# Driverless pallet truck

**Who and why**
- Small warehouses and packing plants buy from our catalogue. They move pallets by hand truck all day and cannot staff it.
- They want a pallet jacking AGV: it drives under a pallet standing on the floor, lifts it clear, carries it off and sets it down.

**The pallet (given)**
- 1,200 mm wide and 1,000 mm deep, on three runners, with no bottom boards.
- Two entries, each 350 wide and 100 high, either side of a 150 mm centre runner.

**Work**
- Payload 1,000 kg, spread evenly.
- Runners at least 80 mm off the floor within 5 s.
- At least 1.1 m/s on the level; starts fully loaded on a 2 % slope.
- Turns with its pallet inside a circle of 1.6 m radius.
- 100,000 lifts.
- One hour of loaded driving between charges.

**Limits**
- At most 850 mm wide, 2.1 m long and 500 mm high, so that pickers can reach over it.
- At most 350 kg empty.

**Surroundings**
- Dry halls with smooth concrete, wood dust and scraps of film.
- People walk freely around it. ISO 3691-4 applies.
- Charges unattended at our existing dock: 48 V, 30 A, two sprung contacts 78 and 106 mm above the floor.

**Business**
- 200 a year.
- Works cost under €24,000, for a list price near €45,000.
- We are a mid-sized truck builder with machining, sheet and plate work, welding, painting and assembly. Regular suppliers cover castings, forgings, extrusions, plastic and rubber moulding, gears, heat treatment, electronics and drive components.

## Design

Lengths run from the nose's face towards the fork tips.

**1. What the pallet decides**

Each entry's middle lies 250 mm from the centreline, so the two forks sit at 248. They are 180 wide, which leaves over 80 mm each side. Lowered, they are 92 high in a 100 mm entry. Each carries 4.9 kN, centred 550 behind its heel.

- A flat carrier under the whole pallet fails: the centre runner blocks it.
- A counterbalanced truck fails on mass. With the load 0.65 m behind its axle, 350 kg of truck would need its own centre 1,000 × 0.65 / 350 = 1.9 m ahead of that axle.

So two low legs reach under the pallet, with wheels at their tips.

**2. Turning inside 1.6 m**

One steered wheel and fixed tip rollers would turn about the rollers' line, and the nose corner would sweep 1.69 m. Two driven wheels at 440 turn the truck about their own axle, and the tip bumpers sweep 1.43 m. The tip wheels must then swivel.

Under a 92 mm fork the stack is tight: wheel 60, gap 2, crossed roller ring 15, cap 6.35, together 83. A 70 mm wheel would make 93. Each caster has two free crowned wheels on a 40 mm trail, so they roll against each other as they swing round.

**3. Raising 100 mm from inside a 92 mm fork**

A single-stage upright jack with 100 mm stroke is longer than the space. Scissors fit: two per fork, 767 apart, with links of 150 between pins. They start at 12 degrees, and 74 mm of slide gives 100 mm of rise.

- Slide force = load × span / height = 4.9 × 146.7 / 31.15 = 23.1 kN at the bottom, 18.1 kN where the pallet is met and 2.7 kN at the top, before friction.
- Links of 200 would need 31 kN. Links of 130 could not reach the 131 mm between pins at full lift.

**4. A lift drive in each leg**

One hydraulic pump for both forks would need flow control to keep an uneven load level. A servo in each leg holds its own height.

- Force: 1.91 N m × 28 × 0.94 × 0.9 × 2π / 0.010 m = 28.4 kN rated. The peak is limited to 35.5 kN, just under half of the 25 × 10 ball screw's static rating.
- Speed: 3,000 / 28 × 10 / 60 = 17.9 mm/s, so 4.1 s for the stroke.
- Holding: a ball screw runs back. That asks 23,100 × 0.010 / 2π × 0.9 / 28 = 1.2 N m at the motor, and its brake holds 2.

The nut pushes a crosshead whose trunnions lie on the screw's axis, so it takes no moment. Two draw bars carry the motion to both scissors. The thrust block bears on two pins on the same axis and lines itself up with the nut. Soft pads carry the drive's weight.

**5. Grip, loaded or empty**

Sprung drive wheels suit one load only. Here each drive wheel shares a rocker with a front caster, 94 and 226 mm from the pivot, so the wheel always takes about 70 %. Loaded, a pivot carries about 3 kN and its drive wheel 2.1 kN.

- Start on the slope: 1,300 kg × 9.81 × (0.02 slope + 0.025 rolling) + 1,300 × 0.3 m/s² = 960 N, or 48 N m a wheel.
- Drive: 2.39 N m × 25 × 0.94 = 56 N m rated. Friction needed is 960 / 4,200 = 0.23.
- Speed: 120 rpm on a 200 mm tyre is 1.26 m/s.
- Pivot pin, 30 mm: the wheels stand 99 mm outside the main plate, so 3 kN × 99 mm / 2,650 mm³ = 112 MPa. It is hardened 42CrMo4.

**6. A frame that is never machined after welding**

At 200 a year, patterns for 1.7 m castings and milling of whole welded frames would both eat into the cost aim. The frame is mainly laser-cut S355 plate. Each main plate runs in one piece from nose to leg end, so it has no joint at the leg's root. Slots and bores are made while the bars are flat; 0.6 mm of play at the bronze shoes takes up the bow of welding.

The leg is thinnest at the arch over the tip caster, where each 12.7 mm bar is 20 high. With 3.4 kN on the caster: 3.4 kN × 66 mm / 1,690 mm³ = 133 MPa, against a yield of 355.

**7. Closing the gap under a raised fork**

A rising fork opens a trap for feet. A thin steel shroud nests between fork and leg. It lies on the leg for the first 48.5 mm, then four pins in the fork take it along. At full lift it still laps the leg by 10 mm.

**8. Seeing people**

Two safety scanners in the nose's corners look through a 13 mm slit between skirt and cover, and their fields cross in front. A third looks over the lowered forks. A pallet blocks it, so driving in under one is held to 0.3 m/s; stopping within the tip bumpers' overtravel is to be tested. Two tip bumpers leave most of a carried 1,200 mm pallet unguarded, so travel forks first with the forks raised must be locked out; pallets then can't be backed up to a wall. The lock needs a safe signal that the forks are down, which has to be worked out: a pallet and a raised fork both block the third scanner, and the limit switches report only to the lift drives. What guards people beside the pallet as it swings and comes down has to be worked out. The model that follows has none of the safety changes named in this text, and all of them hold up its release. Lifts have torque only at standstill.

**9. Power and cables**

Loaded driving takes 320 N × 1.26 m/s / 0.75 = 540 W, plus 150 W for controls. A 48 V, 30 Ah pack holds 1,440 Wh, about two hours. It stands low in the nose and lifts out through the top; its plug isolates the truck.

Motor cables and the tip bumper's lead run in clips along one wall of each leg, the other sensor cables along the opposite wall. Drive motor cables hang in loops, so the rockers can swing.

**Making**

- Frame, rockers, links, lugs and draw bars: mostly laser-cut plate. Pin bores are reamed in jigs.
- Forks, shrouds and covers: cut and folded sheet. Holes in folded covers are oversize where they meet the welded frame.
- Pins: 42CrMo4, turned, hardened and ground.
- Blocks that hold bearings or pins: milled C45; the lantern is aluminium.
- Tyres: polyurethane cured on turned rims.
- Bought: motors, reducers, ball screws, bearings, front casters, tip wheels, battery, drives, scanners and controls.

**Assembly and service**

1. Weld the frame with gauge bars through its slots, then paint it. Fit the servo drives and the rear scanner.
2. Screw on the pivot seats, slide on the rockers, and fit drive wheels and front casters.
3. Build scissors, draw bars and lift drive as one unit. Lower it into the leg, screw down the pivot blocks, and fit thrust pins and shoes, then the tip caster.
4. Lower each fork, with its shroud, onto the lugs.
5. Fit the other electrics, skirt, battery and covers.

For greasing, the fork is raised, a stop button pressed and the shroud pushed up. Two pieces of 60 mm square steel tube, 116 long, are to come with each truck; they aren't in the model yet. They stand on end beside the leg, one under each side wall of the fork, whose edge is then 118 above the floor. They keep the shroud up and catch the fork, as the screw runs back if its brake slips. Covers in both flanks open onto the drive wheels.

**Check against the brief**

- Payload 1,000 kg: to be tested at full load. At rest, the arch and the pivot pin stay under yield. Fatigue has to be worked out for the arch's welds, also with the caster turned aside, and for the pivot pins and trunnions.
- Pallet entries: met, 8 mm above and over 80 beside each fork.
- Runners 80 mm up in 5 s: met. 92 mm, less an estimated 3 of leg sag, in 4.1 s plus short ramps.
- 1.1 m/s: met, 1.26. Slope start: met, 48 of 56 N m with the casters trailing; if they must first swing round, it draws on the 140 N m peak. That is torque only: whether the tyres grip on wood dust, at 0.23 with the casters trailing and at more if they must swing round, is to be tested.
- 1.6 m circle: met on size, 1.43 at the bumpers and 1.37 at the pallet's corners. Swinging the loaded tip casters round from rest is estimated at 300 N m, against 320 rated; to be tested.
- 100,000 lifts: to be tested, above all the dry bushes. The screw lasts (29 / 18.1)³ million turns at a constant 18.1 kN, about 275,000 cycles.
- One hour of driving: to be tested; two by the sum.
- Size: met. 754 of 850 wide over screw heads, 1,848 of 2,100 long, 445 of 500 high.
- 350 kg: estimated at 300; to be weighed.
- Dock: contact heights met, 78 and 106 mm. Unattended charging at 30 A is to be tested.
- Dust: strips cover the shoe slots, belly plates shut the legs under the drives, and the covers have no vents. Dust through the scanners' slit, film winding round the wheels and casters, and cooling without vents are to be tested.
- ISO 3691-4: not met while a carried pallet is unguarded; the rest is to be assessed.
- Cost: not costed; parts and hours must be added up against the €24,000 before release. Flat plate, no machining of the welded frame and catalogue drives serve it.

Open points, of which the last two must change:
- Small tip wheels need good floors: a loaded start over a sill of about 1 mm, rolling over 5, both estimates. Each buyer must be asked what joints and sills the halls have.
- The tapered fork tips stay open when raised. A folding skirt must close them; whether it packs under the lowered fork has to be worked out.
- At the dock only the thin contact edge guards the front, at 0.05 m/s. It must be made deep enough for the truck to stop within its give; how deep is to be tested, as the dock's contacts must still reach the bars.

design.py (build123d, millimetres) builds the pieces and their assembly, and ends with product, the parts list, where each made piece names the folder of its shop programs. Its other words: bodies: what moves as one, the first standing still; joins: how the copies of a body hold; joints: a tree, each at 0 in the pose drawn; stops: copies that meet at the end of a range; loops: pins that close a linkage; couples: gears, screws, belts and cables; followers: pushed along until they touch; rolls: how it runs on the floor; cables: drawn only; order: each copy with the way it comes from, and how far; show: about six seconds of the product at work; along: threaded on before the wire is fixed; carries: the load of its use; yearly: how many are made in a year; spec: the ratings, loads, sizes and flows of such a product; drives: what moves each axis; tools: tool points with their payload. Part 1 of 4:

FILE: design.py
"""Pallet-jacking AGV: a nose with two rocker drives, and two low legs whose forks rise on scissors."""

import math

from build123d import *


SIDES = (-1, 1)  # left, right
X, Y, Z = Vector(1, 0, 0), Vector(0, 1, 0), Vector(0, 0, 1)
LOW, HIGH = (Align.CENTER, Align.CENTER, Align.MIN), (Align.CENTER, Align.CENTER, Align.MAX)
CUT = Mode.SUBTRACT

# Stock thicknesses
GRILLE_T, SHROUD_T, SKIN, BELLY_T, TRAY_T, COVER_T, PANEL_T = 1.21, 1.21, 1.9, 2.28, 3.04, 3.04, 4.76
FORK_T, FLOOR_T, END_CAP_T, MOUNT_T, PLATE, BAR, ROCKER_T = 6.35, 6.35, 6.35, 7.94, 9.53, 12.7, 19.05
SKIN_R, TRAY_R, COVER_R, BRACKET_R, FORK_R = 2, 4, 4, 6, 6.5  # inner bend radii
LEAD_IN = 0.5
RUNNING = 0.04  # play of a pin or pilot, taken off the shaft
PITCH = {3: 0.5, 4: 0.7, 5: 0.8, 6: 1, 8: 1.25, 18: 1}  # coarse, but for the sensors' M18 x 1
CLEARANCE = {3: 3.4, 4: 4.5, 5: 5.5, 6: 6.6, 8: 9}
OVERSIZE = {4: 5.5, 5: 7}  # holes where a folded part meets the welded frame
COVER_GAP = 1.5  # between a cover and what it slides over; a rubber pad fills it at each screw
CLINCH_HOLE = 5.4  # for an M4 self-clinching nut
PANEL_HOLE, STOP_DEEP = 22.3, 47  # IEC 60947 mounting hole, 22 mm, and a stop button's depth behind it

# Nose
NOSE_W, NOSE_L, NOSE_H = 750, 335, 320
FLAT_W, CHAMFER_DEPTH = 410, 60
STEP_Y, WAIST_W = 240, 656
SEAM_Z = 128  # lower edge of the white cover
TOP_W, LIP = 394, 18  # black top panel, and the white lip before it
SHOULDER_FALL = 10
SHOULDER_SLOPE = math.degrees(math.atan2(SHOULDER_FALL, (NOSE_W - TOP_W) / 2))
NOSE_PLAN = [(FLAT_W / 2, 0), (NOSE_W / 2, CHAMFER_DEPTH), (NOSE_W / 2, STEP_Y), (WAIST_W / 2, STEP_Y), (WAIST_W / 2, NOSE_L)]
NOSE_SCREW_Z, NOSE_SIDE_SCREWS_Y = 138, (130, 210)
PANEL_SCREWS_Y = (40, 175, 310)
SPEAKER_AT, GRILLE_D, SPEAKER_PCD = (52, 123), 86, 76  # places on a shoulder count from its inner edge
DISPLAY_AT, DISPLAY_SIZE = (55, 225), (72, 46)
STATUS_AT, STATUS_SIZE = (136, 95), (48, 40)
RESET_AT = (84, 216)
BEZEL = 3
SHOULDER_RIB_H = 25

# Skirt
SKIRT_INSET, SKIRT_TOP = 2, 115  # the scanners look through the gap between skirt and white cover
FRAME_INSET = SKIRT_INSET + SKIN + COVER_GAP
SLOT_FROM, SLOT_TO_Y, SLOT_Z = 71, 200, 96.5  # scanner slot: from along the chamfer, round the corner
CORNER_LAMP_AT, CORNER_LAMP_L, CORNER_LAMP_TOP = 124, 102, 110
CORNER_LAMP_H, CORNER_LAMP_T = 26, 6
CONTACT_L, CONTACT_H, CONTACT_Z, CONTACT_PITCH = 114, 13, 92, 28
CONTACT_SCREWS_W, CONTACT_BOSS = 204, (126, 46)
CONTACT_BLOCK_T, CONTACT_STUDS_W, CONTACT_PROUD, CONTACT_R, TERMINAL_POST_H = 20, 70, 1, 3.5, 20
SKIRT_FRONT_SCREW_X, SKIRT_SIDE_SCREWS_Y = 140, (90, 215)
EDGE_Z, EDGE_H, EDGE_CABLE_X, EDGE_OUTLET_L = 50, 22, 122, 6  # contact edge

# Console
CONSOLE_TOP, CONSOLE_FRONT, CONSOLE_STEP, CONSOLE_BACK = 406, 24, 184, 266
TONGUE_W, CONSOLE_W = 84, 180
LAMP_Z, LAMP_PITCH, LAMP_D = 357, 24, 18
LAMP_SCREWS_W, LAMP_BOARD, LENS_T, LAMP_POST_H = 44, (56, 68), 3, 15
BUTTON_X, BUTTON_Y, ANTENNA_Y = 68, 226, 240
SONAR_X, SONAR_Z = 63, 342

# Forks
FORK_X, FORK_W, FORK_L, FORK_Z = 248, 180, 1150, 92
FORK_SKIRT_Z, FORK_TIP_L, FORK_TIP_W = 18, 66, 96
FORK_WINDOW_D, FORK_TOE = 60, 8

# Frame
BASE_Z = 25
DECK = BASE_Z + BAR
BACK_Y = 620
BULKHEAD_Y = BACK_Y - PLATE
HEEL_Y = BACK_Y + 6
LEG_W, LEG_BOTTOM, LEG_TOP, LEG_END = 152, 17, 80, HEEL_Y + FORK_L - FORK_TIP_L + 4
LEG_IN = LEG_W / 2 - BAR  # half the clear width of a leg
LEG_FLOOR, BELLY, WELD_BEVEL = LEG_BOTTOM + FLOOR_T, LEG_BOTTOM + BELLY_T, 3
MAIN_X, OUTER_X = FORK_X - (LEG_W - BAR) / 2, FORK_X + (LEG_W - BAR) / 2
BAY_X, FLANK_X, FRAME_X = MAIN_X - BAR / 2, MAIN_X + BAR / 2, FORK_X + LEG_W / 2
RIB_Y, RIB_TOP = 550, 140
FRONT_PLATE_Y, BAY_RIB_H = 58, 100  # rear face of the front plate
TIP_PLATE_Y, TIP_BOTTOM = HEEL_Y + FORK_L - 2, 25
WHEEL_NOTCH = (348, 534)
CAMERA_Y, CAMERA_WINDOW, CAMERA_POST_H = 328, (46, 70), 60
TOOLING_HOLES = [(y, 50) for y in (630, 780, 1255, 1550)]  # hold a leg's bars for milling, and pin them in the welding jig
SHACKLE_AT, SHACKLE_D = (578, 205), 22  # for slinging and towing
LINER_T = 1.5  # rubber strip in each window that cables pass
SHOULDER_WINDOWS = [(y, 235, y + 125, 290, 15) for y in (22, 195)]  # in a main plate: y0, z0, y1, z1, radius
LEG_WINDOW, BAY_WINDOW = (RIB_Y + 12, 50, BULKHEAD_Y - 10, 100, 8), (508, 98, 542, 170, 8)
BULKHEAD_WINDOWS = [(s * FORK_X - 54, 50, s * FORK_X + 54, 84, 6) for s in SIDES]

# Rear cover
ROOF_Y, ROOF_Z, ROOF_SLOPE = NOSE_L + 2, 296, 14
ROOF_SCREWS = (40, 255)  # down the slope
COVER_X = FRAME_X + COVER_GAP  # inside of its flanks
FLANK_SCREW_Y, FLANK_SCREWS_Z = 585, (60, 120)
HATCH_AT, HATCH_SIZE, HATCH_LAP = (460, 128), (164, 176), 16
SIDE_STOP_AT = (578, 185)

# Running gear
WHEEL_D, WHEEL_W, RIM_D, AXLE_Y = 200, 60, 170, 440
AXLE_Z = WHEEL_D / 2
PIVOT_Y, PIVOT_Z, PIVOT_D, ROCKER_SWING = 346, 72, 30, 4  # the drive wheel takes 70 % of what the pivot carries
ROCKER_X, ROCKER_R = 214, 74
SEAT_W, SEAT_T, SEAT_BOTTOM, SEAT_TOP, SEAT_HOLE = 74, 38, -26, 59, 44  # its heights count from the pivot
SEAT_X, SEAT_SPIGOT, SEAT_SCREWS, END_CAP_D = BAY_X - SEAT_T, SEAT_HOLE - 0.2, [(s * 28, z) for z in (-17, 50) for s in SIDES], 44
BOSS_D, BOSS_L, BOSS_BORE, BOSS_FLANGE, SIDE_PLAY = 48, 56, 34, 2, 0.4
BOSS_X = FLANK_X + BOSS_FLANGE + SIDE_PLAY
PIVOT_PIN_L = BOSS_X + BOSS_L + BOSS_FLANGE + SIDE_PLAY - SEAT_X
BUFFER_AT, BUFFER_D, BUFFER_L, BUFFER_POST_D, BUFFER_POST_L, BUFFER_POST_X = (205, 100), 26, 24, 24, 36, BAY_X + 3
CASTER_D, CASTER_H, CASTER_TRAIL, CASTER_PLATE, CASTER_HOLES = 50, 66, 24, 88, 70
CASTER_X, CASTER_Y, CASTER_WHEEL_X, CASTER_WHEEL_W = 280, 120, 4.2, 23
REDUCER_PCD, HUB_D, HUB_PCD, HUB_FLANGE_D, HUB_SEAT, RIM_FROM = 122, 120, 136, 150, 38, 22
RIM_COUNTERBORE = 10
GUARD_X, GUARD_W, GUARD_Y, GUARD_TOP, GUARD_SCREWS_W = 283, 76, (AXLE_Y - 124, RIB_Y - 6), 214, 32
WHEEL_RATIO, LIFT_RATIO, GEAR_YIELD, SCREW_YIELD, MOTOR_RPM = 25, 28, 0.94, 0.9, 3000

# Tip casters: a long trail and two free, hard, crowned wheels each, so that they swing round under full load
TIP_CASTER_Y, TIP_WHEEL_D, TIP_WHEEL_W, TIP_TRAIL, CROWN = 1682, 60, 29, 40, 1.4
SWIVEL_BORE, SWIVEL_D, SWIVEL_H, SWIVEL_PCD, SWIVEL_RACE = 35, 95, 15, 83, 66  # crossed roller ring, RU 66 size
SWIVEL_Z = TIP_WHEEL_D + 2
CUP_D, CUP_H, CUP_BORE, CUP_FLANGE, CUP_PCD = 102, 20, 70, (123, 4.5), 112  # the swivel housing
MOUNT_Z, MOUNT_BACK, ARCH_Z = SWIVEL_Z + CUP_FLANGE[1], 75, 60
CARRIER_D, CARRIER_FLANGE, CARRIER_SPIGOT, WEB_T, WEB_END = 52, 5, SWIVEL_H - 0.2, 16, TIP_TRAIL + 13
TIP_WHEEL_X = WEB_T / 2 + 0.2
AXLE_GROOVE = TIP_WHEEL_X + TIP_WHEEL_W + 0.2
BUMPER_L, BUMPER_NOSE_W, BUMPER_TOP = 70, 64, 80

# Servo motors with standard 80 and 60 mm flanges
WHEEL_MOTOR = dict(frame=80, pilot=70, pcd=90, screw=6, flange=10, shaft=19, shaft_l=35, key=6, stator=108, brake=42, encoder=28, plug_x=0, plug_h=28, torque=2.39)
LIFT_MOTOR = dict(frame=60, pilot=50, pcd=70, screw=5, flange=8, shaft=14, shaft_l=30, key=5, stator=106, brake=38, encoder=26, plug_x=18, plug_h=16, torque=1.91)

# Scissors
LINK_L, LINK_EYE, LINK_BELLY, PIN_D, BUSH_D = 150, 13.5, 17, 16, 18
ROLLER_D, CORE_W, STROKE, BUSH_FLANGE = 30, 36, 100, 1
FOOT_Z, HEAD_Z = 39.5, FORK_Z - FORK_T - ROLLER_D / 2
MID_Z = (FOOT_Z + HEAD_Z) / 2
SPAN = math.sqrt(LINK_L**2 - (HEAD_Z - FOOT_Z) ** 2)
TRAVEL = SPAN - math.sqrt(LINK_L**2 - (HEAD_Z - FOOT_Z + STROKE) ** 2)
OVERRUN = 3  # from each end of the stroke to its hard stop
SLIDE_STOPS = (-OVERRUN, round(TRAVEL + OVERRUN, 1))
FREE_TRAVEL = OVERRUN + 1  # the fork comes to rest on its pivot blocks at 0, and slots let the draw bars run on without it
SLIDE_LIMITS = (SLIDE_STOPS[0] / 2, (TRAVEL + SLIDE_STOPS[1]) / 2)  # where the limit switches are set to trip
STATIONS = (658, 1425)  # the sliding feet, forks down
PIN_SLOT_W, PIN_SLOTS = PIN_D + RUNNING, [(y + FREE_TRAVEL / 2, FOOT_Z) for y in STATIONS]
INNER_LINK_X = CORE_W / 2 + BUSH_FLANGE + SIDE_PLAY
OUTER_LINK_X = INNER_LINK_X + BAR + BUSH_FLANGE + SIDE_PLAY
DRAW_BAR_X = OUTER_LINK_X + BAR + 0.6
SHOE_X = DRAW_BAR_X + BAR + SIDE_PLAY
SLOT_COVER, SHOE_SUNK = (130, 40, 1), 1.5  # a strip over each slot keeps fingers and dirt from its shoe
SHOE_L, SHOE_H, SHOE_T, SHOE_R, SHOE_PLAY, SHOE_PILOT, SLOT_R = 30, 22, LEG_W / 2 - SHOE_SUNK - SHOE_X, 5.5, 0.6, 4.5, 5
SLOT_L, SLOT_H = SHOE_L + SLIDE_STOPS[1] - SLIDE_STOPS[0], SHOE_H + SHOE_PLAY
SLOT_BIAS = SHOE_PLAY / 2 - 0.05  # the play lies on a shoe's idle side, where it takes up the bow of the welded leg
PIN_END, ROLLER_W, SPACER_D, SPACER_BORE = 3.3, CORE_W - 2 * BUSH_FLANGE, 24, PIN_D + 0.5
FOOT_PIN_L, LINK_PIN_L, SLIDE_PIN_L = 2 * (INNER_LINK_X + BAR), 2 * (OUTER_LINK_X + BAR + PIN_END), 2 * (SHOE_X - SHOE_PILOT)
ROLLER_GROOVE, LINK_GROOVE = INNER_LINK_X + BAR + SIDE_PLAY, OUTER_LINK_X + BAR + SIDE_PLAY
GROOVE_D, GROOVE_W = 15.2, 1.1  # DIN 471, 16 x 1
AXLE_D, AXLE_L = PIN_D - 0.01, 2 * (AXLE_GROOVE + PIN_END)  # a tip caster's axle is h6, since its wheels' needles run on it
PIN_THREAD_L = 16  # M8, for the screw of a shoe or an end cap
LUG_SCREWS_W, LUG_WING, LUG_TENON, LUG_TAIL = 46, 14, (20, 5.5), (22, 20)
BLOCK_FROM, BLOCK_TO, TENON, TENON_H, BLOCK_SCREWS = -57, 14, (-14, 4), 6, [(x, y) for x in (-10, 10) for y in (-49, -26)]
BLOCK_TOP = HEAD_Z - SPACER_D / 2 - FOOT_Z
FOOT_RIB_Y, FOOT_RIB_H = STATIONS[1] + 166, 25  # its face toward the tip scissor's pivot block
LEG_FLOOR_END = FOOT_RIB_Y + 5

# Shrouds: each hangs from its fork on four pins, and shuts the sides between the leg and the raised fork
SHROUD_PAD = (10, 30, 3)
SHROUD_W, SHROUD_Z, SHROUD_R = FORK_W - 2 * FORK_T - 2.5, LEG_TOP + SHROUD_PAD[2] + SHROUD_T, 3
SHROUD_PIN_D, SHROUD_PIN_L, SHROUD_PIN_SUNK, SHROUD_PIN_Z, SHROUD_PINS_Y = 3, 10, 1, FORK_SKIRT_Z + 5, (870, 1550)
SHROUD_SLOT_W, SHROUD_RANGE = 5, (-48.5, 0.5)  # at full lift it laps the leg by 10 and the fork by 18
SHROUD_WINDOW = (106, -18, 183)  # passes a scissor: its width, and its ends from the sliding foot

# Lift drive
SCREW_Z, SCREW_D, SCREW_LEAD, SCREW_THREAD_L = 51, 25, 10, 168
GEARBOX_Y, GEARBOX_L, GEARBOX_PCD, GEARBOX_PILOT = 1124, 94, 52, 40
LANTERN_L, LANTERN_WALL, THRUST_L, CAP_T = 56, 8, 50, 10
HOUSING_W, HOUSING_H, HOUSING_SCREWS = 84, 58, (66, 36)
REGISTER_D, REGISTER_W, REGISTER_DEPTH = 8, 66, 10  # two dowels put the lantern on the bearing's axis
LANTERN_ROOM, LANTERN_R, THRUST_BORE, CAP_BORE = 49, 8.5, 45, 42.5
THRUST_EAR, THRUST_UNDER, REBATE = LEG_IN - 1.5, -9.5, (9, 5.5)
THRUST_Y = GEARBOX_Y + LANTERN_L
CAP_Y, CAP_SPIGOT, CAP_COUNTERBORE = THRUST_Y + THRUST_L, 5, 5
BEARING_D, BEARING_BORE, BEARING_W, BEARING_RING, BEARING_WASHER = 52, 20, 46, 16, 42  # ZARN 2052
SHOULDER_Y = CAP_Y - CAP_SPIGOT + (BEARING_W - BEARING_RING) / 2  # the ball screw's shoulder
LOCK_NUT_D, LOCK_NUT_FACE, LOCK_NUT_W, LOCK_NUT_SLOT, LOCK_NUT_GRUB = 32, 27, 10, (4, 2), 5  # precision lock nut M20 x 1
JOURNAL_L, DRIVE_END_D, DRIVE_END_L, KEY_AT = BEARING_W + LOCK_NUT_W, 16, 25, -68
KEY_W, KEYWAY_TOP = 5, DRIVE_END_D / 2 + 2.3  # DIN 6885
COUPLING_Y, COUPLING_D, COUPLING_L, COUPLING_SCREWS = GEARBOX_Y + 10, 32, 48, (12, 36)
NUT_D, NUT_L, NUT_FLANGE, NUT_PCD, NUT_HOLES, NIPPLE_ANGLE = 40, 85, (62, 12), 51, (45, 135, 225, 315), 30  # DIN 69051 flange nut
CROSSHEAD_Y, CROSSHEAD_L, CROSSHEAD_H, CROSSHEAD_X = SHOULDER_Y + 18, 58, 50, DRAW_BAR_X - 0.2
TRUNNION_Y = CROSSHEAD_Y + CROSSHEAD_L / 2
SHOES = [(STATIONS[0], FOOT_Z), (TRUNNION_Y, SCREW_Z), (STATIONS[1], FOOT_Z)]  # the trunnions lie on the screw's axis, so the nut takes no moment
SLOTS = [(y + sum(SLIDE_STOPS) / 2, z + idle * SLOT_BIAS) for (y, z), idle in zip(SHOES, (1, -1, 1))]
TRUNNION_D, TRUNNION_PRESS, TRUNNION_SEAT, TRUNNION_FILLET = 20, 0.03, 18, 1
TRUNNION_SHOULDER = TRUNNION_SEAT - LEAD_IN  # lies under the crosshead's face, so its fillet clears the draw bar
TRUNNION_L = TRUNNION_SEAT + SLIDE_PIN_L / 2 - CROSSHEAD_X
THRUST_PIN_Y, THRUST_PIN_L, THRUST_PIN_SEAT, THRUST_SET_X = THRUST_Y + THRUST_L / 2, 44, 30, 46  # one pin a side, on the screw's axis
THRUST_HOLE = PIN_D + 0.3  # in a leg's bars, which the welding jig holds in line to 0.2
DRIVE_PAD, MOTOR_PAD_Y = (30, 40), 950  # the lift drive lies on two pads, level with those holes
FLAG_Y, LIMIT_X, LIMIT_H, LIMIT_SCREWS_W = 900, 6.5 - DRAW_BAR_X, 24, 22
LIMITS_Y = [FLAG_Y + trip + s * BAR / 2 for trip, s in zip(SLIDE_LIMITS, SIDES)]  # each faces the flag hole's leading edge
TIP_SENSOR_Z = 69
LANE, TIP_LANE_Z, CLIP_Z = 56.5, 77, 54.5  # in a leg the cables lie in clips on both walls, above the draw bars
CLIPS = [(wall, y) for wall in SIDES for y in (690, 778, 1040, 1150, 1465, 1596)]

# Scanners
SCANNER_W, SCANNER_BODY, SCANNER_H, SCANNER_PLANE, SCANNER_PCD = 80, 56, 86, 62.5, 50  # its heights count from its base
SCANNER_AT, SCANNER_TURN = (323, 92), 45
SCANNER_Z = (SKIRT_TOP + SEAM_Z) / 2 + SCANNER_PLANE  # the two in the nose hang head down
BRACKET_W, BRACKET_SCREWS_W, BRACKET_SCREW_Z = 52, 28, 156
HEEL_SCANNER_Y, SCANNER_PAD_SCREWS_W, SLIT = BULKHEAD_Y - SCANNER_W / 2 - 2, 94, (150, 14)

# Electrics
BATTERY, BATTERY_PLAY, BATTERY_EDGE = (330, 215, 160), 3, 6
MAT_T, CLAMP_PAD_T = 3, 4
GUIDE_W, GUIDE_L, GUIDE_T, GUIDE_Z = 40, 260, 4, 180  # slide strips lead the pack past the windows
BATTERY_PAD, BATTERY_PAD_X, BATTERY_PAD_Z = 25, 136, DECK + 32  # soft pads round its foot take up the play and the welded bay's scatter
BATTERY_Y, BATTERY_TOP = FRONT_PLATE_Y + BATTERY_PLAY + BATTERY[1] / 2, DECK + MAT_T + BATTERY[2]
BATTERY_PLUG, BATTERY_PLUG_H, CHARGE_X = (95, -34), 24, (104, 88)
CLAMP_Z, CLAMP_SCREWS_X = BATTERY_TOP + CLAMP_PAD_T, (-60, 0, 60)
SIDE_TRAY_Z, SIDE_TRAY_Y, SIDE_TRAY_SCREWS_Y = 200, (70, 236), (90, 210)
SIDE_DECK, SIDE_TRAY_SCREW_Z, SIDE_TRAY_X = SIDE_TRAY_Z + TRAY_T, SIDE_TRAY_Z + 22, NOSE_W / 2 - SKIN - COVER_GAP
TRAY_Z, TRAY_Y, TRAY_X, TRAY_SCREW_X, TRAY_SCREWS_Y = 192, (282, 460), BAY_X - 3, BAY_X - 12, (305, 410)
TRAY_DECK = TRAY_Z + TRAY_T
SERVO_X, SERVO_Z, SERVO_SIZE = (-130, -78, 78, 130), 138, (40, 141, 60)
SERVO_PLUGS = dict(supply=58, motor=30, encoder=0, stop=-20, bus=-40, switches=-60)  # heights over the drive's middle
PALLET_SENSOR_Z, PALLET_SENSOR_SUNK = 140, 1
BOARD_AT, BOARD_SIZE, BOARD_T, BOARD_POST_H = (-66, 400), (170, 110), 1.6, 12
BOARD_HOLES = [(80 * i, 50 * j) for i in SIDES for j in SIDES] + [(0, -25), (0, 46)]
BOARD_Z = TRAY_Z + BOARD_POST_H
FRONT_PLUGS = ("computer", "status lamp", "left lamp", "left sonar", "console lamps", "right sonar", "right lamp", "display", "safety", "supply")
REAR_PLUGS = ("left tip", "drives", "pallet", "right tip")
BOARD_PLUGS = {name: (pitch * (k - (len(row) - 1) / 2), y) for row, pitch, y in ((FRONT_PLUGS, 15, -46), (REAR_PLUGS, 45, 46)) for k, name in enumerate(row)}
LAMP_PLUG = (16, -24)
JUNCTION, JUNCTION_AT, ROOF_JUNCTION = (70, 30, 18), (75, 290), (-52, 144)  # one box in each shoulder, one under the top panel and one under the roof
EAR, PLUS_X, POWER_H = 12, 110, 40  # mounting ears of the cased units, the line of the main current, and the height of its terminals
UNITS = {  # the middle and the size of each cased unit
    "Computer": ((-258, 140), (104, 120, 50)),
    "Safety controller": ((248, 110), (76, 72, 64)),
    "Converter": ((268, 196), (110, 56, 30)),
    "Fuse holder": ((PLUS_X, 321), (30, 70, POWER_H)),
    "Contactor": ((PLUS_X, 386), (60, 48, POWER_H)),
    "Distribution block": ((92, 436), (96, 40, POWER_H)),
    "Plug panel": ((-66, 300), (120, 28, 36)),
    "Floor camera": ((0, CAMERA_Y), (50, 50, 50)),
}
SIDE_UNITS = {-1: ("Computer",), 1: ("Safety controller", "Converter")}
CENTRE_UNITS = ("Fuse holder", "Contactor", "Distribution block", "Plug panel")
BUSBARS_Y, BUSBAR_HOLES, BUSBAR_T = (359, 413), 30, 3
JACK_AT, JACK_D, JACK_L, JACK_PITCH, JACK_GRIP, COAX_PLUG_L = (43, 40), 6.35, 9, 25.4 / 36, 5, 18  # on the computer's back: RP-SMA, 1/4-36 UNS
FRONT, TOP, REAR = -1, 0, 1
SOCKETS = {  # x, face and height
    "Computer": {
        "battery": (-227, REAR, 40), "speakers": (-239, REAR, 40), "bus": (-251, REAR, 40), "camera": (-263, REAR, 40),
        "left scanner": (-255, FRONT, 22), "right scanner": (-238, FRONT, 40),
    },
    "Safety controller": {
        "covers": (218, REAR, 56), "coil": (230, REAR, 56), "bus": (218, REAR, 42),
        "left bumper": (242, REAR, 56), "right speed": (254, REAR, 56), "wheel stop": (266, REAR, 56), "right bumper": (278, REAR, 56),
        "left speed": (254, REAR, 42), "heel scanner": (266, REAR, 42), "lift stop": (278, REAR, 42),
        "edge": (222, FRONT, 56), "left scanner": (238, FRONT, 48), "right scanner": (250, FRONT, 22), "supply": (274, FRONT, 15),
    },
    "Converter": {"safety": (312, FRONT, 15), "battery": (290, REAR, 15), "key": (302, REAR, 15), "board": (314, REAR, 15)},
    "Fuse holder": {"in": (PLUS_X, FRONT, 16)},
    "Contactor": {"coil": (PLUS_X + 23, FRONT, 30)},
    "Distribution block": {
        "minus": (64, FRONT, 16),
        "left wheel": (56, REAR, 14), "left lift": (76, REAR, 14), "right lift": (100, REAR, 14), "right wheel": (120, REAR, 14),
    },
    "Plug panel": {"left shoulder": (-108, TOP, 36), "console": (-80, TOP, 36), "rear cover": (-52, TOP, 36), "right shoulder": (-24, TOP, 36)},
}


# Places


def on(point, z_dir=Z, x_dir=None):
    """A place at the point whose z axis is z_dir."""
    return (Plane(point, x_dir, z_dir) if x_dir else Plane(point, z_dir=z_dir)).location


def lengthwise(x, thickness):
    """Stands a plate that is drawn in y and z with its middle at x."""
    return Plane.YZ.offset(x - thickness / 2).location


def crosswise(y):
    """Stands a plate that is drawn in x and z with its rear face at y."""
    return Plane.XZ.offset(-y).location


def chamfer_face(side, along, inset, z):
    """On a corner chamfer of the nose; x runs along it and y points inward."""
    run = Vector(side * (NOSE_W - FLAT_W) / 2, CHAMFER_DEPTH).normalized()
    return on(Vector(side * FLAT_W / 2, 0, z) + run * along + Z.cross(run * side) * inset, Z, run * side)


def shoulder(side, at=(0, 0), z=0):
    """On the top face of a shoulder."""
    return Location((side * TOP_W / 2, 0, NOSE_H), (0, side * SHOULDER_SLOPE, 0)) * Pos(side * at[0], at[1], z)


def roof(x, down, z=0):
    """On the underside of the rear cover's slope."""
    return Location((0, ROOF_Y, ROOF_Z), (-ROOF_SLOPE, 0, 0)) * Pos(x, down, z)


def roof_z(y):
    return ROOF_Z - (y - ROOF_Y) * math.tan(math.radians(ROOF_SLOPE))


def ring(pcd, count, first=0):
    return [(pcd / 2 * math.cos(a), pcd / 2 * math.sin(a)) for a in (math.radians(first + k * 360 / count) for k in range(count))]


def corners(w, h):
    return [(i * w / 2, j * h / 2) for i in SIDES for j in SIDES]


def both_halves(half):
    return [(-x, y) for x, y in half[::-1]] + list(half)


def ears(unit):
    """The two screws of a cased unit."""
    (x, y), size = UNITS[unit]
    return [(x + s * (size[0] + EAR) / 2, y) for s in SIDES]


def battery_pads():
    """On the pack: two in front, two behind, and one on each side."""
    ends = [on((s * BATTERY_PAD_X, BATTERY_Y + end * BATTERY[1] / 2, BATTERY_PAD_Z), Y * end, X) for end in SIDES for s in SIDES]
    return ends + [on((s * BATTERY[0] / 2, BATTERY_Y, BATTERY_PAD_Z), X * s, Y) for s in SIDES]


def nut_screws():
    return [ring(NUT_PCD, 1, angle)[0] for angle in NUT_HOLES]


# Features


def beside(points, distance):
    """The line that runs at a distance to the left of the points."""
    points = [Vector(p) for p in points]
    normals = [Z.cross(b - a).normalized() for a, b in zip(points, points[1:])]
    moved = [p + (m + n) * (distance / (1 + m.dot(n))) for p, m, n in zip(points, normals[:1] + normals, normals + normals[-1:])]
    return [(p.X, p.Y) for p in moved]


def outline(points):
    """A polygon; a third number rounds that corner."""
    with BuildSketch() as shape:
        with BuildLine():
            Polyline(*[p[:2] for p in points], close=True)
        make_face()
        for x, y, radius in (p for p in points if len(p) == 3):
            fillet(shape.vertices().sort_by_distance((x, y, 0))[0], radius)
    face = shape.face()
    return face if face.normal_at().Z > 0 else -face


def strip(points, thickness, radius):
    """The section of a bent sheet that lies to the left of the points."""
    other = beside(points, thickness)
    left = [(Vector(b) - Vector(a)).cross(Vector(c) - Vector(b)).Z > 0 for a, b, c in zip(points, points[1:], points[2:])]
    near = [(*p, radius + thickness * turn) for p, turn in zip(points[1:-1], left)]
    far = [(*p, radius + thickness * (not turn)) for p, turn in zip(other[1:-1], left)]
    return outline([points[0], *near, points[-1], other[-1], *far[::-1], other[0]])


def window(x0, y0, x1, y1, radius):
    with Locations(((x0 + x1) / 2, (y0 + y1) / 2)):
        RectangleRounded(x1 - x0, y1 - y0, radius, mode=CUT)


def round_holes(d, places):
    with Locations(*places):
        Circle(d / 2, mode=CUT)


def block(x0, x1, y0, y1, z0, z1, mode=Mode.ADD):
    with Locations((x0, y0, z0)):
        Box(x1 - x0, y1 - y0, z1 - z0, align=Align.MIN, mode=mode)


def disc(d, z0, z1, mode=Mode.ADD):
    with Locations((0, 0, z0)):
        Cylinder(d / 2, z1 - z0, align=LOW, mode=mode)


def drilled(d, depth, places):
    with Locations(*places):
        Cylinder(d / 2, depth, align=HIGH, mode=CUT)


def tapped(d, depth, places):
    """A blind thread, with its core hole two pitches deeper."""
    drilled(d, depth, places)
    drilled(d - PITCH[d], depth + 2 * PITCH[d], places)


def countersunk(d, depth, places):
    """For an ISO 10642 screw."""
    drilled(CLEARANCE[d], depth, places)
    with Locations(*places):
        Cone(d / 2, 1.12 * d, 0.62 * d, align=HIGH, mode=CUT)


def reamed(d, depth, places, through=True):
    """An H7 bore with a lead-in at each mouth."""
    drilled(d, depth, places)
    with Locations(*places):
        Cone(d / 2, d / 2 + LEAD_IN, LEAD_IN, align=HIGH, mode=CUT)
        if through:
            with Locations((0, 0, -depth)):
                Cone(d / 2 + LEAD_IN, d / 2, LEAD_IN, align=LOW, mode=CUT)


def turned(profile, mode=Mode.ADD):
    """Revolves a profile of (radius, z) about z."""
    revolve(Plane.XZ * outline(profile), Axis.Z, mode=mode)


def sleeve_profile(outer, inner, length, edge=LEAD_IN):
    r, b = outer / 2, inner / 2
    return [(b + edge, 0), (r - edge, 0), (r, edge), (r, length - edge), (r - edge, length), (b + edge, length), (b, length - edge), (b, edge)]


def hexagon(across, z0, z1, mode=Mode.ADD):
    extrude(Pos(0, 0, z0) * outline(ring(across / math.cos(math.pi / 6), 6)), z1 - z0, mode=mode)


# Frame: S355 plate, MIG welded in a jig


def make_base_plate():
    plan = beside(both_halves(NOSE_PLAN), FRAME_INSET)[5:9]
    waist, notch_x = plan[-1][0], ROCKER_X - 12
    half = [*[(*p, 3) for p in plan], (waist, WHEEL_NOTCH[0], 5), (notch_x, WHEEL_NOTCH[0], 10), (notch_x, WHEEL_NOTCH[1], 10), (FRAME_X, WHEEL_NOTCH[1], 5), (FRAME_X, BULKHEAD_Y)]
    with BuildPart() as plate:
        with BuildSketch():
            add(outline([(-p[0], *p[1:]) for p in half[::-1]] + half))
            round_holes(128, [(s * CASTER_X, CASTER_Y) for s in SIDES])
            with Locations((0, CAMERA_Y)):
                RectangleRounded(*CAMERA_WINDOW, 8, mode=CUT)
        extrude(amount=BAR)
        tapped(4, 9.5, [(x, y, BAR) for x, y in ears("Floor camera") + scanner_pad_screws() + guard_screws(0)])
        tapped(4, 10, [Pos(0, 0, -BASE_Z) * place for place in skirt_screws(SKIN + COVER_GAP)])
    return plate.part


def scanner_pad_screws():
    return [(s * SCANNER_PAD_SCREWS_W / 2, HEEL_SCANNER_Y) for s in SIDES]


def guard_screws(end, middles=(-GUARD_X, GUARD_X)):
    """In a wheel guard's front foot (0), which stands on the base plate, or its rear foot (1), on a cross rib."""
    return [(x + s * GUARD_SCREWS_W / 2, (GUARD_Y[0] - 12, RIB_Y + PLATE / 2)[end]) for x in middles for s in SIDES]


def skirt_screws(depth=0):
    """Into the edge of the base plate, at a depth under the skirt's face."""
    z, inset = BASE_Z + BAR / 2, SKIRT_INSET + depth
    return [on((s * SKIRT_FRONT_SCREW_X, inset, z), -Y) for s in SIDES] + [on((s * (NOSE_W / 2 - inset), y, z), X * s) for s in SIDES for y in SKIRT_SIDE_SCREWS_Y]


def leg_bar_end():
    """The part of the outline that both bars of a leg share; it arches over the sweep of the tip caster."""
    arch = [(TIP_CASTER_Y - 58, LEG_BOTTOM, 3), (TIP_CASTER_Y - 52, 44, 20), (TIP_CASTER_Y - 26, ARCH_Z, 20), (LEG_END, ARCH_Z)]
    return [(BULKHEAD_Y, DECK), (BULKHEAD_Y, LEG_BOTTOM), *arch, (LEG_END, LEG_TOP, 3), (BULKHEAD_Y, LEG_TOP)]


def shoe_slots():
    """Milled in the flat bar; gauge bars through them line up a leg's two bars for welding. Their ends are the lift's hard stops."""
    with Locations(*SLOTS):
        RectangleRounded(SLOT_L, SLOT_H, SLOT_R, mode=CUT)


def bracket_screws():
    return [(SCANNER_AT[1] + s * BRACKET_SCREWS_W / 2, BRACKET_SCREW_Z) for s in SIDES]


def make_main_plate():
    top, scan, lead = NOSE_H - PANEL_T, FRONT_PLATE_Y - 2, roof(*ROOF_JUNCTION, -JUNCTION[2] / 2).position
    gap = [(SKIN, SEAM_Z), (scan, SEAM_Z, 5), (scan, SKIRT_TOP, 5), (FRAME_INSET, SKIRT_TOP)]  # lets the scanners' fields cross at the front face
    tall = [(BULKHEAD_Y, roof_z(BULKHEAD_Y)), (NOSE_L - 5, roof_z(NOSE_L - 5)), (NOSE_L - 5, top, 3), (SKIN, top, 3), *gap, (FRAME_INSET, DECK)]
    with BuildPart() as plate:
        with BuildSketch():
            add(outline(leg_bar_end() + tall))
            shoe_slots()
            window(AXLE_Y - 52, DECK + 9, AXLE_Y + 52, 178, 10)  # the drive motor
            for way in (*SHOULDER_WINDOWS, LEG_WINDOW, BAY_WINDOW):
                window(*way)
            round_holes(BUFFER_POST_D + 0.3, [BUFFER_AT])
            round_holes(SHACKLE_D, [SHACKLE_AT])
            window(lead.Y - 10, lead.Z - 7, lead.Y + 10, lead.Z + 20, 5)  # the stop buttons' leads come down into it with the rear cover
        extrude(amount=BAR)
        drilled(SEAT_HOLE, BAR, [(PIVOT_Y, PIVOT_Z, BAR)])
        drilled(CLEARANCE[8], BAR, [(PIVOT_Y + y, PIVOT_Z + z, BAR) for y, z in SEAT_SCREWS])
        drilled(THRUST_HOLE, BAR, [(THRUST_PIN_Y, SCREW_Z, BAR)])
        drilled(CLEARANCE[6], BAR, [(y, z, BAR) for y, z in TOOLING_HOLES])
        drilled(5, BAR, [(y, SIDE_TRAY_SCREW_Z, BAR) for y in SIDE_TRAY_SCREWS_Y])
        drilled(6, BAR, [(y, z, BAR) for y, z in bracket_screws()])
        tapped(4, 10, [on((SKIN, NOSE_SCREW_Z, BAR / 2), -X), *[on((y, top, BAR / 2), Y) for y in PANEL_SCREWS_Y]])
        tapped(5, 10, [lengthwise(0, BAR).inverse() * roof(0, down) for down in ROOF_SCREWS])
    return plate.part


def make_outer_bar():
    with BuildPart() as bar:
        with BuildSketch():
            add(outline(leg_bar_end() + [(BULKHEAD_Y, RIB_TOP), (RIB_Y - 5, RIB_TOP, 5), (RIB_Y - 5, DECK)]))
            shoe_slots()
        extrude(amount=BAR)
        drilled(THRUST_HOLE, BAR, [(THRUST_PIN_Y, SCREW_Z, BAR)])
        drilled(CLEARANCE[6], BAR, [(y, z, BAR) for y, z in TOOLING_HOLES])
        drilled(5, BAR, [(FLANK_SCREW_Y, z, BAR) for z in FLANK_SCREWS_Z])
    return bar.part


def servo_screws():
    return [(x, SERVO_Z + s * (SERVO_SIZE[1] + EAR) / 2) for x in SERVO_X for s in SIDES]


def make_bulkhead():
    notch, top = LEG_TOP + 0.2, roof_z(BACK_Y) - 0.3
    half = [(BAY_X - 0.2, BASE_Z), (BAY_X - 0.2, notch), (FLANK_X + 0.2, notch), (FLANK_X + 0.2, LEG_BOTTOM), (FRAME_X - BAR - 0.2, LEG_BOTTOM), (FRAME_X - BAR - 0.2, notch), (FRAME_X - 0.3, notch), (FRAME_X - 0.3, top, 5)]
    with BuildPart() as wall:
        with BuildSketch():
            add(outline([(-p[0], *p[1:]) for p in half[::-1]] + half))
            for way in BULKHEAD_WINDOWS:
                window(*way)
            with Locations((0, DECK + PANEL_T + SCANNER_PLANE)):  # the heel scanner looks through it
                RectangleRounded(*SLIT, 5, mode=CUT)
        extrude(amount=PLATE)
        drilled(18, PLATE, [(0, PALLET_SENSOR_Z, PLATE)])  # M18 x 1
        drilled(4, PLATE, [(x, z, PLATE) for x, z in servo_screws()])
    return wall.part


def make_front_plate():
    with BuildPart() as wall:
        with BuildSketch():
            add(outline(both_halves([(BAY_X, DECK), (BAY_X, CLAMP_Z)])))
            window(-120, DECK + 30, 120, BATTERY_TOP - 40, 20)
        extrude(amount=PLATE)
        tapped(5, 11, [on((x, CLAMP_Z, PLATE / 2), Y) for x in CLAMP_SCREWS_X])
    return wall.part


def make_bay_rib():
    with BuildPart() as rib:
        Box(2 * BAY_X, BAY_RIB_H, PLATE, align=(Align.CENTER, Align.MIN, Align.MIN))
    return rib.part


def make_cross_rib():
    """Its x points outward."""
    with BuildPart() as rib:
        Box(2 * LEG_IN, RIB_TOP - DECK, PLATE, align=(Align.CENTER, Align.MIN, Align.MIN))
        tapped(4, 10, [on((x, RIB_TOP - DECK, PLATE / 2), Y) for x, _ in guard_screws(1, [GUARD_X - FORK_X])])
    return rib.part


def make_foot_rib():
    with BuildPart() as rib:  # carries the end of a leg's floor, where the tip scissor's foot bears on it; is welded on both faces
        Box(2 * LEG_IN, FOOT_RIB_H, PLATE, align=(Align.CENTER, Align.MIN, Align.MIN))
    return rib.part


def make_tray_ledge():
    """Its origin is on the top face, at the screw."""
    with BuildPart() as ledge:
        block(-10, BAY_X - TRAY_SCREW_X, -12, 12, -PLATE, 0)
        drilled(5, PLATE, [(0, 0, 0)])
    return ledge.part


def block_screws():
    return [(x, y + SPAN + along) for y in STATIONS for x, along in BLOCK_SCREWS]


def limit_screws():
    return [(LIMIT_X, y + s * LIMIT_SCREWS_W / 2) for y in LIMITS_Y for s in SIDES]


def well(gap=0):
    """The opening in a leg's floor that the lift drive hangs in."""
    start = GEARBOX_Y - GEARBOX_L - sum(LIFT_MOTOR[part] for part in ("stator", "brake", "encoder")) - 8 + gap
    narrow, wide = LIFT_MOTOR["frame"] / 2 + 2 - gap, HOUSING_W / 2 + 2 - gap
    half = [(narrow, start, 8), (narrow, GEARBOX_Y - 45, 40), (wide, GEARBOX_Y - 12, 40), (wide, CAP_Y + CAP_T + 12 - gap, 12)]
    return outline([(-x, y, r) for x, y, r in half[::-1]] + half)


def make_leg_floor():
    """Is welded from below in its two bevels: in stitches, but without a break and with a 3 mm fillet inside for 150 each way from a pivot block."""
    section = [(LEG_IN - WELD_BEVEL, 0), (LEG_IN, WELD_BEVEL), (LEG_IN, FLOOR_T)]
    with BuildPart() as floor:
        extrude(Plane.XZ.offset(-BACK_Y) * outline(both_halves(section)), LEG_FLOOR_END - BACK_Y, dir=Y)
        with BuildSketch():
            add(well())
            with Locations(*[(0, y + SPAN + sum(TENON) / 2 - 0.25) for y in STATIONS]):  # mortises; the lift pushes each pivot block against the end toward the tip
                RectangleRounded(CORE_W + 6, TENON[1] - TENON[0] + 0.5, 2.5)
        extrude(amount=FLOOR_T, mode=CUT)
        countersunk(6, FLOOR_T, [on((x, y, 0), -Z) for x, y in block_screws()])
        drilled(3, FLOOR_T, [(x, y, FLOOR_T) for x, y in limit_screws()])
    return floor.part


def make_belly_plate():
    with BuildPart() as plate:  # keeps the floor's dirt off the lift drive
        extrude(well(0.2), BELLY_T)
    return plate.part


def swivel_screws():
    return ring(SWIVEL_PCD, 8, 22.5)


def cup_screws():
    return ring(CUP_PCD, 4, 45)


def make_caster_mount():
    wing, step, nose = FORK_W / 2 + 0.5, LEG_END - TIP_CASTER_Y, TIP_PLATE_Y - PLATE - TIP_CASTER_Y
    with BuildPart() as mount:  # tapers from the tip to the fork's full width, and so leads a pallet's runner past the end of the leg
        extrude(outline(both_halves([(LEG_IN, -MOUNT_BACK), (LEG_IN, step), (wing, step), (wing, step + 4), (FORK_TIP_W / 2, nose)])), MOUNT_T)
        drilled(CUP_D + 0.4, MOUNT_T, [(0, 0, MOUNT_T)])
        drilled(4, MOUNT_T, [(x, y, MOUNT_T) for x, y in cup_screws()])
    return mount.part


def make_swivel_housing():
    r, seat, bore, flange, thick = CUP_D / 2, SWIVEL_D / 2, CUP_BORE / 2, CUP_FLANGE[0] / 2, CUP_FLANGE[1]
    outside = [(flange, 0), (flange, thick), (r, thick), (r, CUP_H - LEAD_IN), (r - LEAD_IN, CUP_H)]
    with BuildPart() as cup:  # goes into the caster mount from below, so the load presses its flange home
        turned([*outside, (bore, CUP_H), (bore, SWIVEL_H), (seat, SWIVEL_H), (seat, LEAD_IN), (seat + LEAD_IN, 0)])
        drilled(4, CUP_H - SWIVEL_H, [(x, y, CUP_H) for x, y in swivel_screws()])
        countersunk(4, thick, [on((x, y, 0), -Z) for x, y in cup_screws()])
    return cup.part


def make_tip_plate():
    with BuildPart() as plate:
        extrude(outline(both_halves([(FORK_TIP_W / 2, TIP_BOTTOM), (FORK_TIP_W / 2, MOUNT_Z + MOUNT_T)])), PLATE)
        drilled(3, PLATE, [(s * 12, TIP_SENSOR_Z, PLATE) for s in SIDES])
    return plate.part


# Rockers and wheels


def make_rocker_plate():
    belly, top, back = DECK + 4, AXLE_Z + ROCKER_R, BUFFER_AT[1] + 42
    nose = CASTER_Y - CASTER_PLATE / 2 - 3
    lever = math.dist(BUFFER_AT, (PIVOT_Y, PIVOT_Z))
    with BuildPart() as plate:
        with BuildSketch():
            add(outline([(nose, CASTER_H, 4), (172, CASTER_H, 40), (PIVOT_Y - 16, belly, 40), (AXLE_Y, belly), (AXLE_Y, top), (385, top, 40), (335, back, 40), (182, back, 30), (135, 96, 30), (nose, 96, 15)]))
            with Locations((AXLE_Y, AXLE_Z)):
                Circle(ROCKER_R)
            round_holes(BOSS_D + 0.3, [(PIVOT_Y, PIVOT_Z)])
            round_holes(BUFFER_D + 4 * lever * math.sin(math.radians(ROCKER_SWING / 2)), [BUFFER_AT])
        extrude(amount=ROCKER_T)
        reamed(WHEEL_MOTOR["pilot"], ROCKER_T, [(AXLE_Y, AXLE_Z, ROCKER_T)])
        drilled(WHEEL_MOTOR["screw"], ROCKER_T, [(AXLE_Y + y, AXLE_Z + z, ROCKER_T) for y, z in ring(WHEEL_MOTOR["pcd"], 4, 45)])
        drilled(CLEARANCE[8], ROCKER_T, [(AXLE_Y + y, AXLE_Z + z, ROCKER_T) for y, z in ring(REDUCER_PCD, 8, 22.5)])
    return plate.part


def make_rocker_boss():
    with BuildPart() as boss:
        turned(sleeve_profile(BOSS_D, BOSS_BORE, BOSS_L, 1))
    return boss.part


def make_rocker_pad():
    half = CASTER_PLATE / 2 + 3
    with BuildPart() as pad:
        block(ROCKER_X + ROCKER_T - CASTER_X, half, -half, half, 0, PLATE)
        drilled(40, PLATE, [(0, 0, PLATE)])
        drilled(8, PLATE, [(x, y, PLATE) for x, y in corners(CASTER_HOLES, CASTER_HOLES)])
    return pad.part


def make_rocker_gusset():
    with BuildPart() as gusset:
        extrude(outline([(0, 0), (50, 0), (50, 6), (8, 20), (0, 20)]), PLATE)
    return gusset.part


def make_bearing_seat():
    spigot, end = SEAT_SPIGOT / 2, SEAT_T + BAR
    with BuildPart() as seat:  # is screwed to the inside of a main plate, and holds the rocker's pin in one bore
        block(-SEAT_W / 2, SEAT_W / 2, SEAT_BOTTOM, SEAT_TOP, 0, SEAT_T)
        turned([(0, SEAT_T), (spigot, SEAT_T), (spigot, end - LEAD_IN), (spigot - LEAD_IN, end), (0, end)])
        reamed(PIVOT_D, end, [(0, 0, end)])
        tapped(8, 20, [(x, y, SEAT_T) for x, y in SEAT_SCREWS])
        drilled(6, SEAT_W / 2, [on((SEAT_W / 2, 0, SEAT_T / 2), X)])
    return seat.part


def make_end_cap():
    with BuildPart() as cap:
        disc(END_CAP_D, 0, END_CAP_T)
        countersunk(8, END_CAP_T, [(0, 0, END_CAP_T)])
    return cap.part


def circlip_groove(z):
    turned([(GROOVE_D / 2, z), (PIN_D, z), (PIN_D, z + GROOVE_W), (GROOVE_D / 2, z + GROOVE_W)], CUT)


def pin(d, length, groove_at=None, threads=()):
    """A pin about its middle, with circlip grooves or M8 threads in its ends."""
    with BuildPart() as shaft:
        Cylinder(d / 2, length)
        chamfer(shaft.edges().filter_by(GeomType.CIRCLE), LEAD_IN)
        for z in (groove_at, -groove_at - GROOVE_W) if groove_at else ():
            circlip_groove(z)
        for s in threads:
            tapped(8, PIN_THREAD_L, [on((0, 0, s * length / 2), Z * s)])
    return shaft.part


def make_rocker_pin():
    return pin(PIVOT_D - RUNNING, PIVOT_PIN_L, threads=SIDES)


def make_buffer_post():
    r, nose, end = BUFFER_POST_D / 2, PIN_D / 2, BUFFER_POST_L + BUFFER_L + PIN_END
    with BuildPart() as post:  # is welded at both faces of the main plate
        turned([(0, 0), (r - LEAD_IN, 0), (r, LEAD_IN), (r, BUFFER_POST_L), (nose, BUFFER_POST_L), (nose, end - LEAD_IN), (nose - LEAD_IN, end), (0, end)])
        circlip_groove(BUFFER_POST_L + BUFFER_L)
    return post.part


def make_rim():
    r, bore, recess, seat = RIM_D / 2, HUB_D / 2, HUB_FLANGE_D / 2 + 0.5, HUB_SEAT - RIM_FROM
    with BuildPart() as rim:
        turned([(recess + 1, 0), (r, 0), (r, WHEEL_W), (bore + 1, WHEEL_W), (bore, WHEEL_W - 1), (bore, seat + 1), (bore + 1, seat), (recess, seat), (recess, 1)])
        drilled(CLEARANCE[6], WHEEL_W - seat, [(x, y, WHEEL_W) for x, y in ring(HUB_PCD, 8)])
        drilled(11, RIM_COUNTERBORE, [(x, y, WHEEL_W) for x, y in ring(HUB_PCD, 8)])
    return rim.part


def make_tyre():
    with BuildPart() as tyre:  # polyurethane, 93 Shore A, cured on the rim
        turned([(RIM_D / 2, 0), (WHEEL_D / 2, 0, 5), (WHEEL_D / 2, WHEEL_W, 5), (RIM_D / 2, WHEEL_W)])
    return tyre.part

def make_wheel_guard():
    (front, back), corner = GUARD_Y, 45
    arch = [(front - 22, DECK), (front, DECK), (front, GUARD_TOP - corner), (front + corner, GUARD_TOP), (back - corner, GUARD_TOP), (back, GUARD_TOP - corner), (back, RIB_TOP), (back + 22, RIB_TOP)]
    with BuildPart() as guard:  # keeps what the tyre throws off the electrics, and the cables off the tyre
        extrude(Plane.YZ * strip(arch, SKIN, SKIN_R), GUARD_W / 2, both=True)
        drilled(OVERSIZE[4], SKIN, [(x, y, z + SKIN) for end, z in enumerate((DECK, RIB_TOP)) for x, y in guard_screws(end, [0])])
    return guard.part


def make_caster_carrier():
    """Its origin is on the swivel axis, under the bearing."""
    spigot, axle = (SWIVEL_BORE - RUNNING / 2) / 2, TIP_WHEEL_D / 2 - SWIVEL_Z
    web_top = -CARRIER_FLANGE - 0.5
    with BuildPart() as carrier:
        block(-WEB_T / 2, WEB_T / 2, -CARRIER_D / 2, WEB_END, LEG_BOTTOM - SWIVEL_Z, web_top)
        turned([(0, web_top), (CARRIER_D / 2, web_top), (CARRIER_D / 2, 0), (spigot, 0), (spigot, CARRIER_SPIGOT - LEAD_IN), (spigot - LEAD_IN, CARRIER_SPIGOT), (0, CARRIER_SPIGOT)])
        for s in SIDES:  # ways for the wheels
            with Locations((s * (WEB_T + CARRIER_D) / 2, 0, -CARRIER_FLANGE)):
                Box(CARRIER_D, 2 * CARRIER_D, CARRIER_FLANGE, align=HIGH, mode=CUT)
        reamed(PIN_D, WEB_T, [on((WEB_T / 2, TIP_TRAIL, axle), X)])
        tapped(8, PIN_THREAD_L, [(0, 0, CARRIER_SPIGOT)])
        drilled(6, web_top - axle, [(0, TIP_TRAIL, web_top)])
    return carrier.part


def make_caster_axle():
    return pin(AXLE_D, AXLE_L, groove_at=AXLE_GROOVE)


# Forks and scissors


def lug_screws():
    return [(s * (INNER_LINK_X + BAR / 2), y + SPAN + t * LUG_SCREWS_W / 2) for y in STATIONS for s in SIDES for t in SIDES]


def shroud_pins(middles):
    """On the outer faces of the forks with those middles."""
    return [place for x in middles for y in SHROUD_PINS_Y for place in across(x, y, SHROUD_PIN_Z, FORK_W / 2)]


def channel(width, deep, thickness, radius):
    """Hangs from z = 0 and runs from the heel to the fork's taper, where its lower corners are clipped."""
    w, end = width / 2, FORK_L - FORK_TIP_L
    extrude(Plane.XZ * strip([(w, -deep), (w, 0), (-w, 0), (-w, -deep)], thickness, radius), end, dir=Y)
    extrude(Plane.YZ * outline([(end - FORK_TOE, -deep), (end, -deep), (end, FORK_TOE - deep)]), w, both=True, mode=CUT)


def make_fork():
    """Its origin is on the top face, at the heel."""
    end, tab = FORK_L - FORK_TIP_L, FORK_W / 2 - FORK_R - FORK_T - 2
    with BuildPart() as fork:
        channel(FORK_W, FORK_Z - FORK_SKIRT_Z, FORK_T, FORK_R)
        extrude(outline([(-tab, end), (tab, end), (FORK_TIP_W / 2, FORK_L, 20), (-FORK_TIP_W / 2, FORK_L, 20)]), -FORK_T)
        with BuildSketch():  # mortises for the lugs
            with Locations(*[(s * (INNER_LINK_X + BAR / 2), y + SPAN - HEEL_Y) for y in STATIONS for s in SIDES]):
                Rectangle(BAR + 0.8, LUG_TENON[0] + 0.8)
        extrude(amount=-FORK_T, mode=CUT)
        drilled(FORK_WINDOW_D, FORK_T, [(0, TIP_CASTER_Y - HEEL_Y, 0)])
        countersunk(6, FORK_T, [(x, y - HEEL_Y, 0) for x, y in lug_screws()])
        drilled(SHROUD_PIN_D, FORK_T, [Pos(0, -HEEL_Y, -FORK_Z) * place for place in shroud_pins([0])])
    return fork.part


def make_shroud():
    """Its origin is on the top face, at the heel."""
    (low, high), (wide, first, last) = SHROUD_RANGE, SHROUD_WINDOW
    with BuildPart() as shroud:  # lies on the leg until the fork is half up
        channel(SHROUD_W, SHROUD_Z - FORK_SKIRT_Z, SHROUD_T, SHROUD_R)
        with BuildSketch():
            with Locations(*[(0, y - HEEL_Y + (first + last) / 2) for y in STATIONS]):
                RectangleRounded(wide, last - first, 5)
            with Locations((0, FORK_L - FORK_TIP_L)):  # passes the tip caster's end cap
                SlotOverall(2 * FORK_WINDOW_D, FORK_WINDOW_D, rotation=90)
        extrude(amount=-SHROUD_T, mode=CUT)
        with BuildSketch(Plane.YZ):
            with Locations(*[(y - HEEL_Y, SHROUD_PIN_Z - SHROUD_Z - (low + high) / 2) for y in SHROUD_PINS_Y]):
                SlotOverall(high - low + SHROUD_PIN_D, SHROUD_SLOT_W, rotation=90)
        extrude(amount=SHROUD_W / 2, both=True, mode=CUT)
    return shroud.part


def make_fork_lug():
    top, half, (tenon, high) = ROLLER_D / 2, LUG_SCREWS_W / 2 + 9, LUG_TENON
    tail = [(half - LUG_TAIL[0], top - LUG_WING), (half - LUG_TAIL[0], -LUG_TAIL[1], 2), (half, -LUG_TAIL[1], 2)]
    lead = [(tenon / 2, top), (tenon / 2, top + high - 3), (tenon / 2 - 3, top + high)]
    with BuildPart() as lug:  # leans its tail on a link until the fork comes down over its tenon
        with BuildSketch():
            add(outline([(-half, top - LUG_WING, 2), *tail, (half, top), *lead, *[(-x, y) for x, y in lead[::-1]], (-half, top)]))
            Circle(LINK_EYE)
        extrude(amount=BAR)
        reamed(PIN_D, BAR, [(0, 0, BAR)])
        tapped(6, 14, [on((LUG_SCREWS_W / 2, top, BAR / 2), Y)])
        drilled(6, LUG_WING, [on((-LUG_SCREWS_W / 2, top, BAR / 2), Y)])
    return lug.part


def make_link():
    end, flare = LINK_L / 2, math.asin((LINK_BELLY - LINK_EYE) / (LINK_L / 2))
    dx, dy = LINK_EYE * math.sin(flare), LINK_EYE * math.cos(flare)
    belly = LINK_BELLY / math.cos(flare)
    with BuildPart() as link:
        with BuildSketch():
            add(outline([(-end - dx, -dy), (0, -belly), (end + dx, -dy), (end + dx, dy), (0, belly), (-end - dx, dy)]))
            with Locations((-end, 0), (end, 0)):
                Circle(LINK_EYE)
        extrude(amount=BAR)
        reamed(BUSH_D, BAR, [(x, 0, BAR) for x in (-end, 0, end)])
    return link.part


def make_pivot_block():
    foot = LEG_FLOOR - FOOT_Z
    with BuildPart() as pivot:  # the lowered fork rests on it by its lug spacer
        block(-CORE_W / 2, CORE_W / 2, BLOCK_FROM, BLOCK_TO, foot, BLOCK_TOP)
        block(-CORE_W / 2, CORE_W / 2, *TENON, foot - TENON_H, foot)
        reamed(PIN_D, CORE_W, [on((CORE_W / 2, 0, 0), X)])
        tapped(6, 12, [on((x, y, foot), -Z) for x, y in BLOCK_SCREWS])
        drilled(6, BLOCK_TOP, [(0, 0, BLOCK_TOP)])
    return pivot.part


def make_foot_pin():
    return pin(PIN_D - RUNNING, FOOT_PIN_L)


def make_roller_pin():
    return pin(PIN_D - RUNNING, FOOT_PIN_L + 2 * PIN_END, groove_at=ROLLER_GROOVE)


def make_link_pin():
    return pin(PIN_D - RUNNING, LINK_PIN_L, groove_at=LINK_GROOVE)


def make_slide_pin():
    return pin(PIN_D - RUNNING, SLIDE_PIN_L, threads=SIDES)


def make_thrust_pin():
    return pin(PIN_D - RUNNING, THRUST_PIN_L, threads=[1])  # is pulled by its thread


def make_trunnion():
    root, r = (TRUNNION_D + TRUNNION_PRESS) / 2, (PIN_D - RUNNING) / 2
    shoulder = [(root, TRUNNION_SHOULDER), (r, TRUNNION_SHOULDER, TRUNNION_FILLET)]
    with BuildPart() as trunnion:  # is pressed into the crosshead, and turns in the draw bar
        turned([(0, 0), (root - LEAD_IN, 0), (root, LEAD_IN), *shoulder, (r, TRUNNION_L - LEAD_IN), (r - LEAD_IN, TRUNNION_L), (0, TRUNNION_L)])
        tapped(8, PIN_THREAD_L, [(0, 0, TRUNNION_L)])
    return trunnion.part


def make_roller():
    with BuildPart() as roller:
        turned(sleeve_profile(ROLLER_D, BUSH_D, ROLLER_W))
    return roller.part


def spacer(length):
    with BuildPart() as sleeve:
        turned(sleeve_profile(SPACER_D, SPACER_BORE, length))
    return sleeve.part


def make_link_spacer():
    return spacer(CORE_W)


def make_lug_spacer():
    return spacer(2 * INNER_LINK_X)


def make_draw_bar():
    low, high, crest, neck = FOOT_Z - LINK_EYE, FOOT_Z + LINK_EYE, SCREW_Z + PIN_D, SCREW_Z + THRUST_UNDER - 1.2
    first, last = STATIONS[0], STATIONS[1] + FREE_TRAVEL
    dip, ear = first + SPAN / 2, THRUST_Y - SLIDE_STOPS[1]
    edge = [(first, low), (last, low), (last, high), (TRUNNION_Y + 70, high, 20), (TRUNNION_Y + 12, crest, 10), (TRUNNION_Y - 12, crest, 10)]
    under_thrust_block = [(CAP_Y + OVERRUN + 6, neck, 20), (ear - 5, neck, 20), (ear - 35, high, 20)]
    under_middle_pin = [(dip + 34 + FREE_TRAVEL, high, 10), (dip + 12 + FREE_TRAVEL, FOOT_Z + 3.5, 10), (dip - 18, FOOT_Z + 3.5, 10), (dip - 44, high, 10)]
    with BuildPart() as bar:
        with BuildSketch():
            add(outline([*edge, *under_thrust_block, *under_middle_pin, (first, high)]))
            with Locations((first, FOOT_Z), (last, FOOT_Z)):
                Circle(LINK_EYE)
            with Locations(*PIN_SLOTS):
                SlotCenterToCenter(FREE_TRAVEL, PIN_SLOT_W, mode=CUT)
            round_holes(BAR, [(FLAG_Y, FOOT_Z)])  # read by the limit switches
        extrude(amount=BAR)
        reamed(PIN_D, BAR, [(TRUNNION_Y, SCREW_Z, BAR)])
    return bar.part
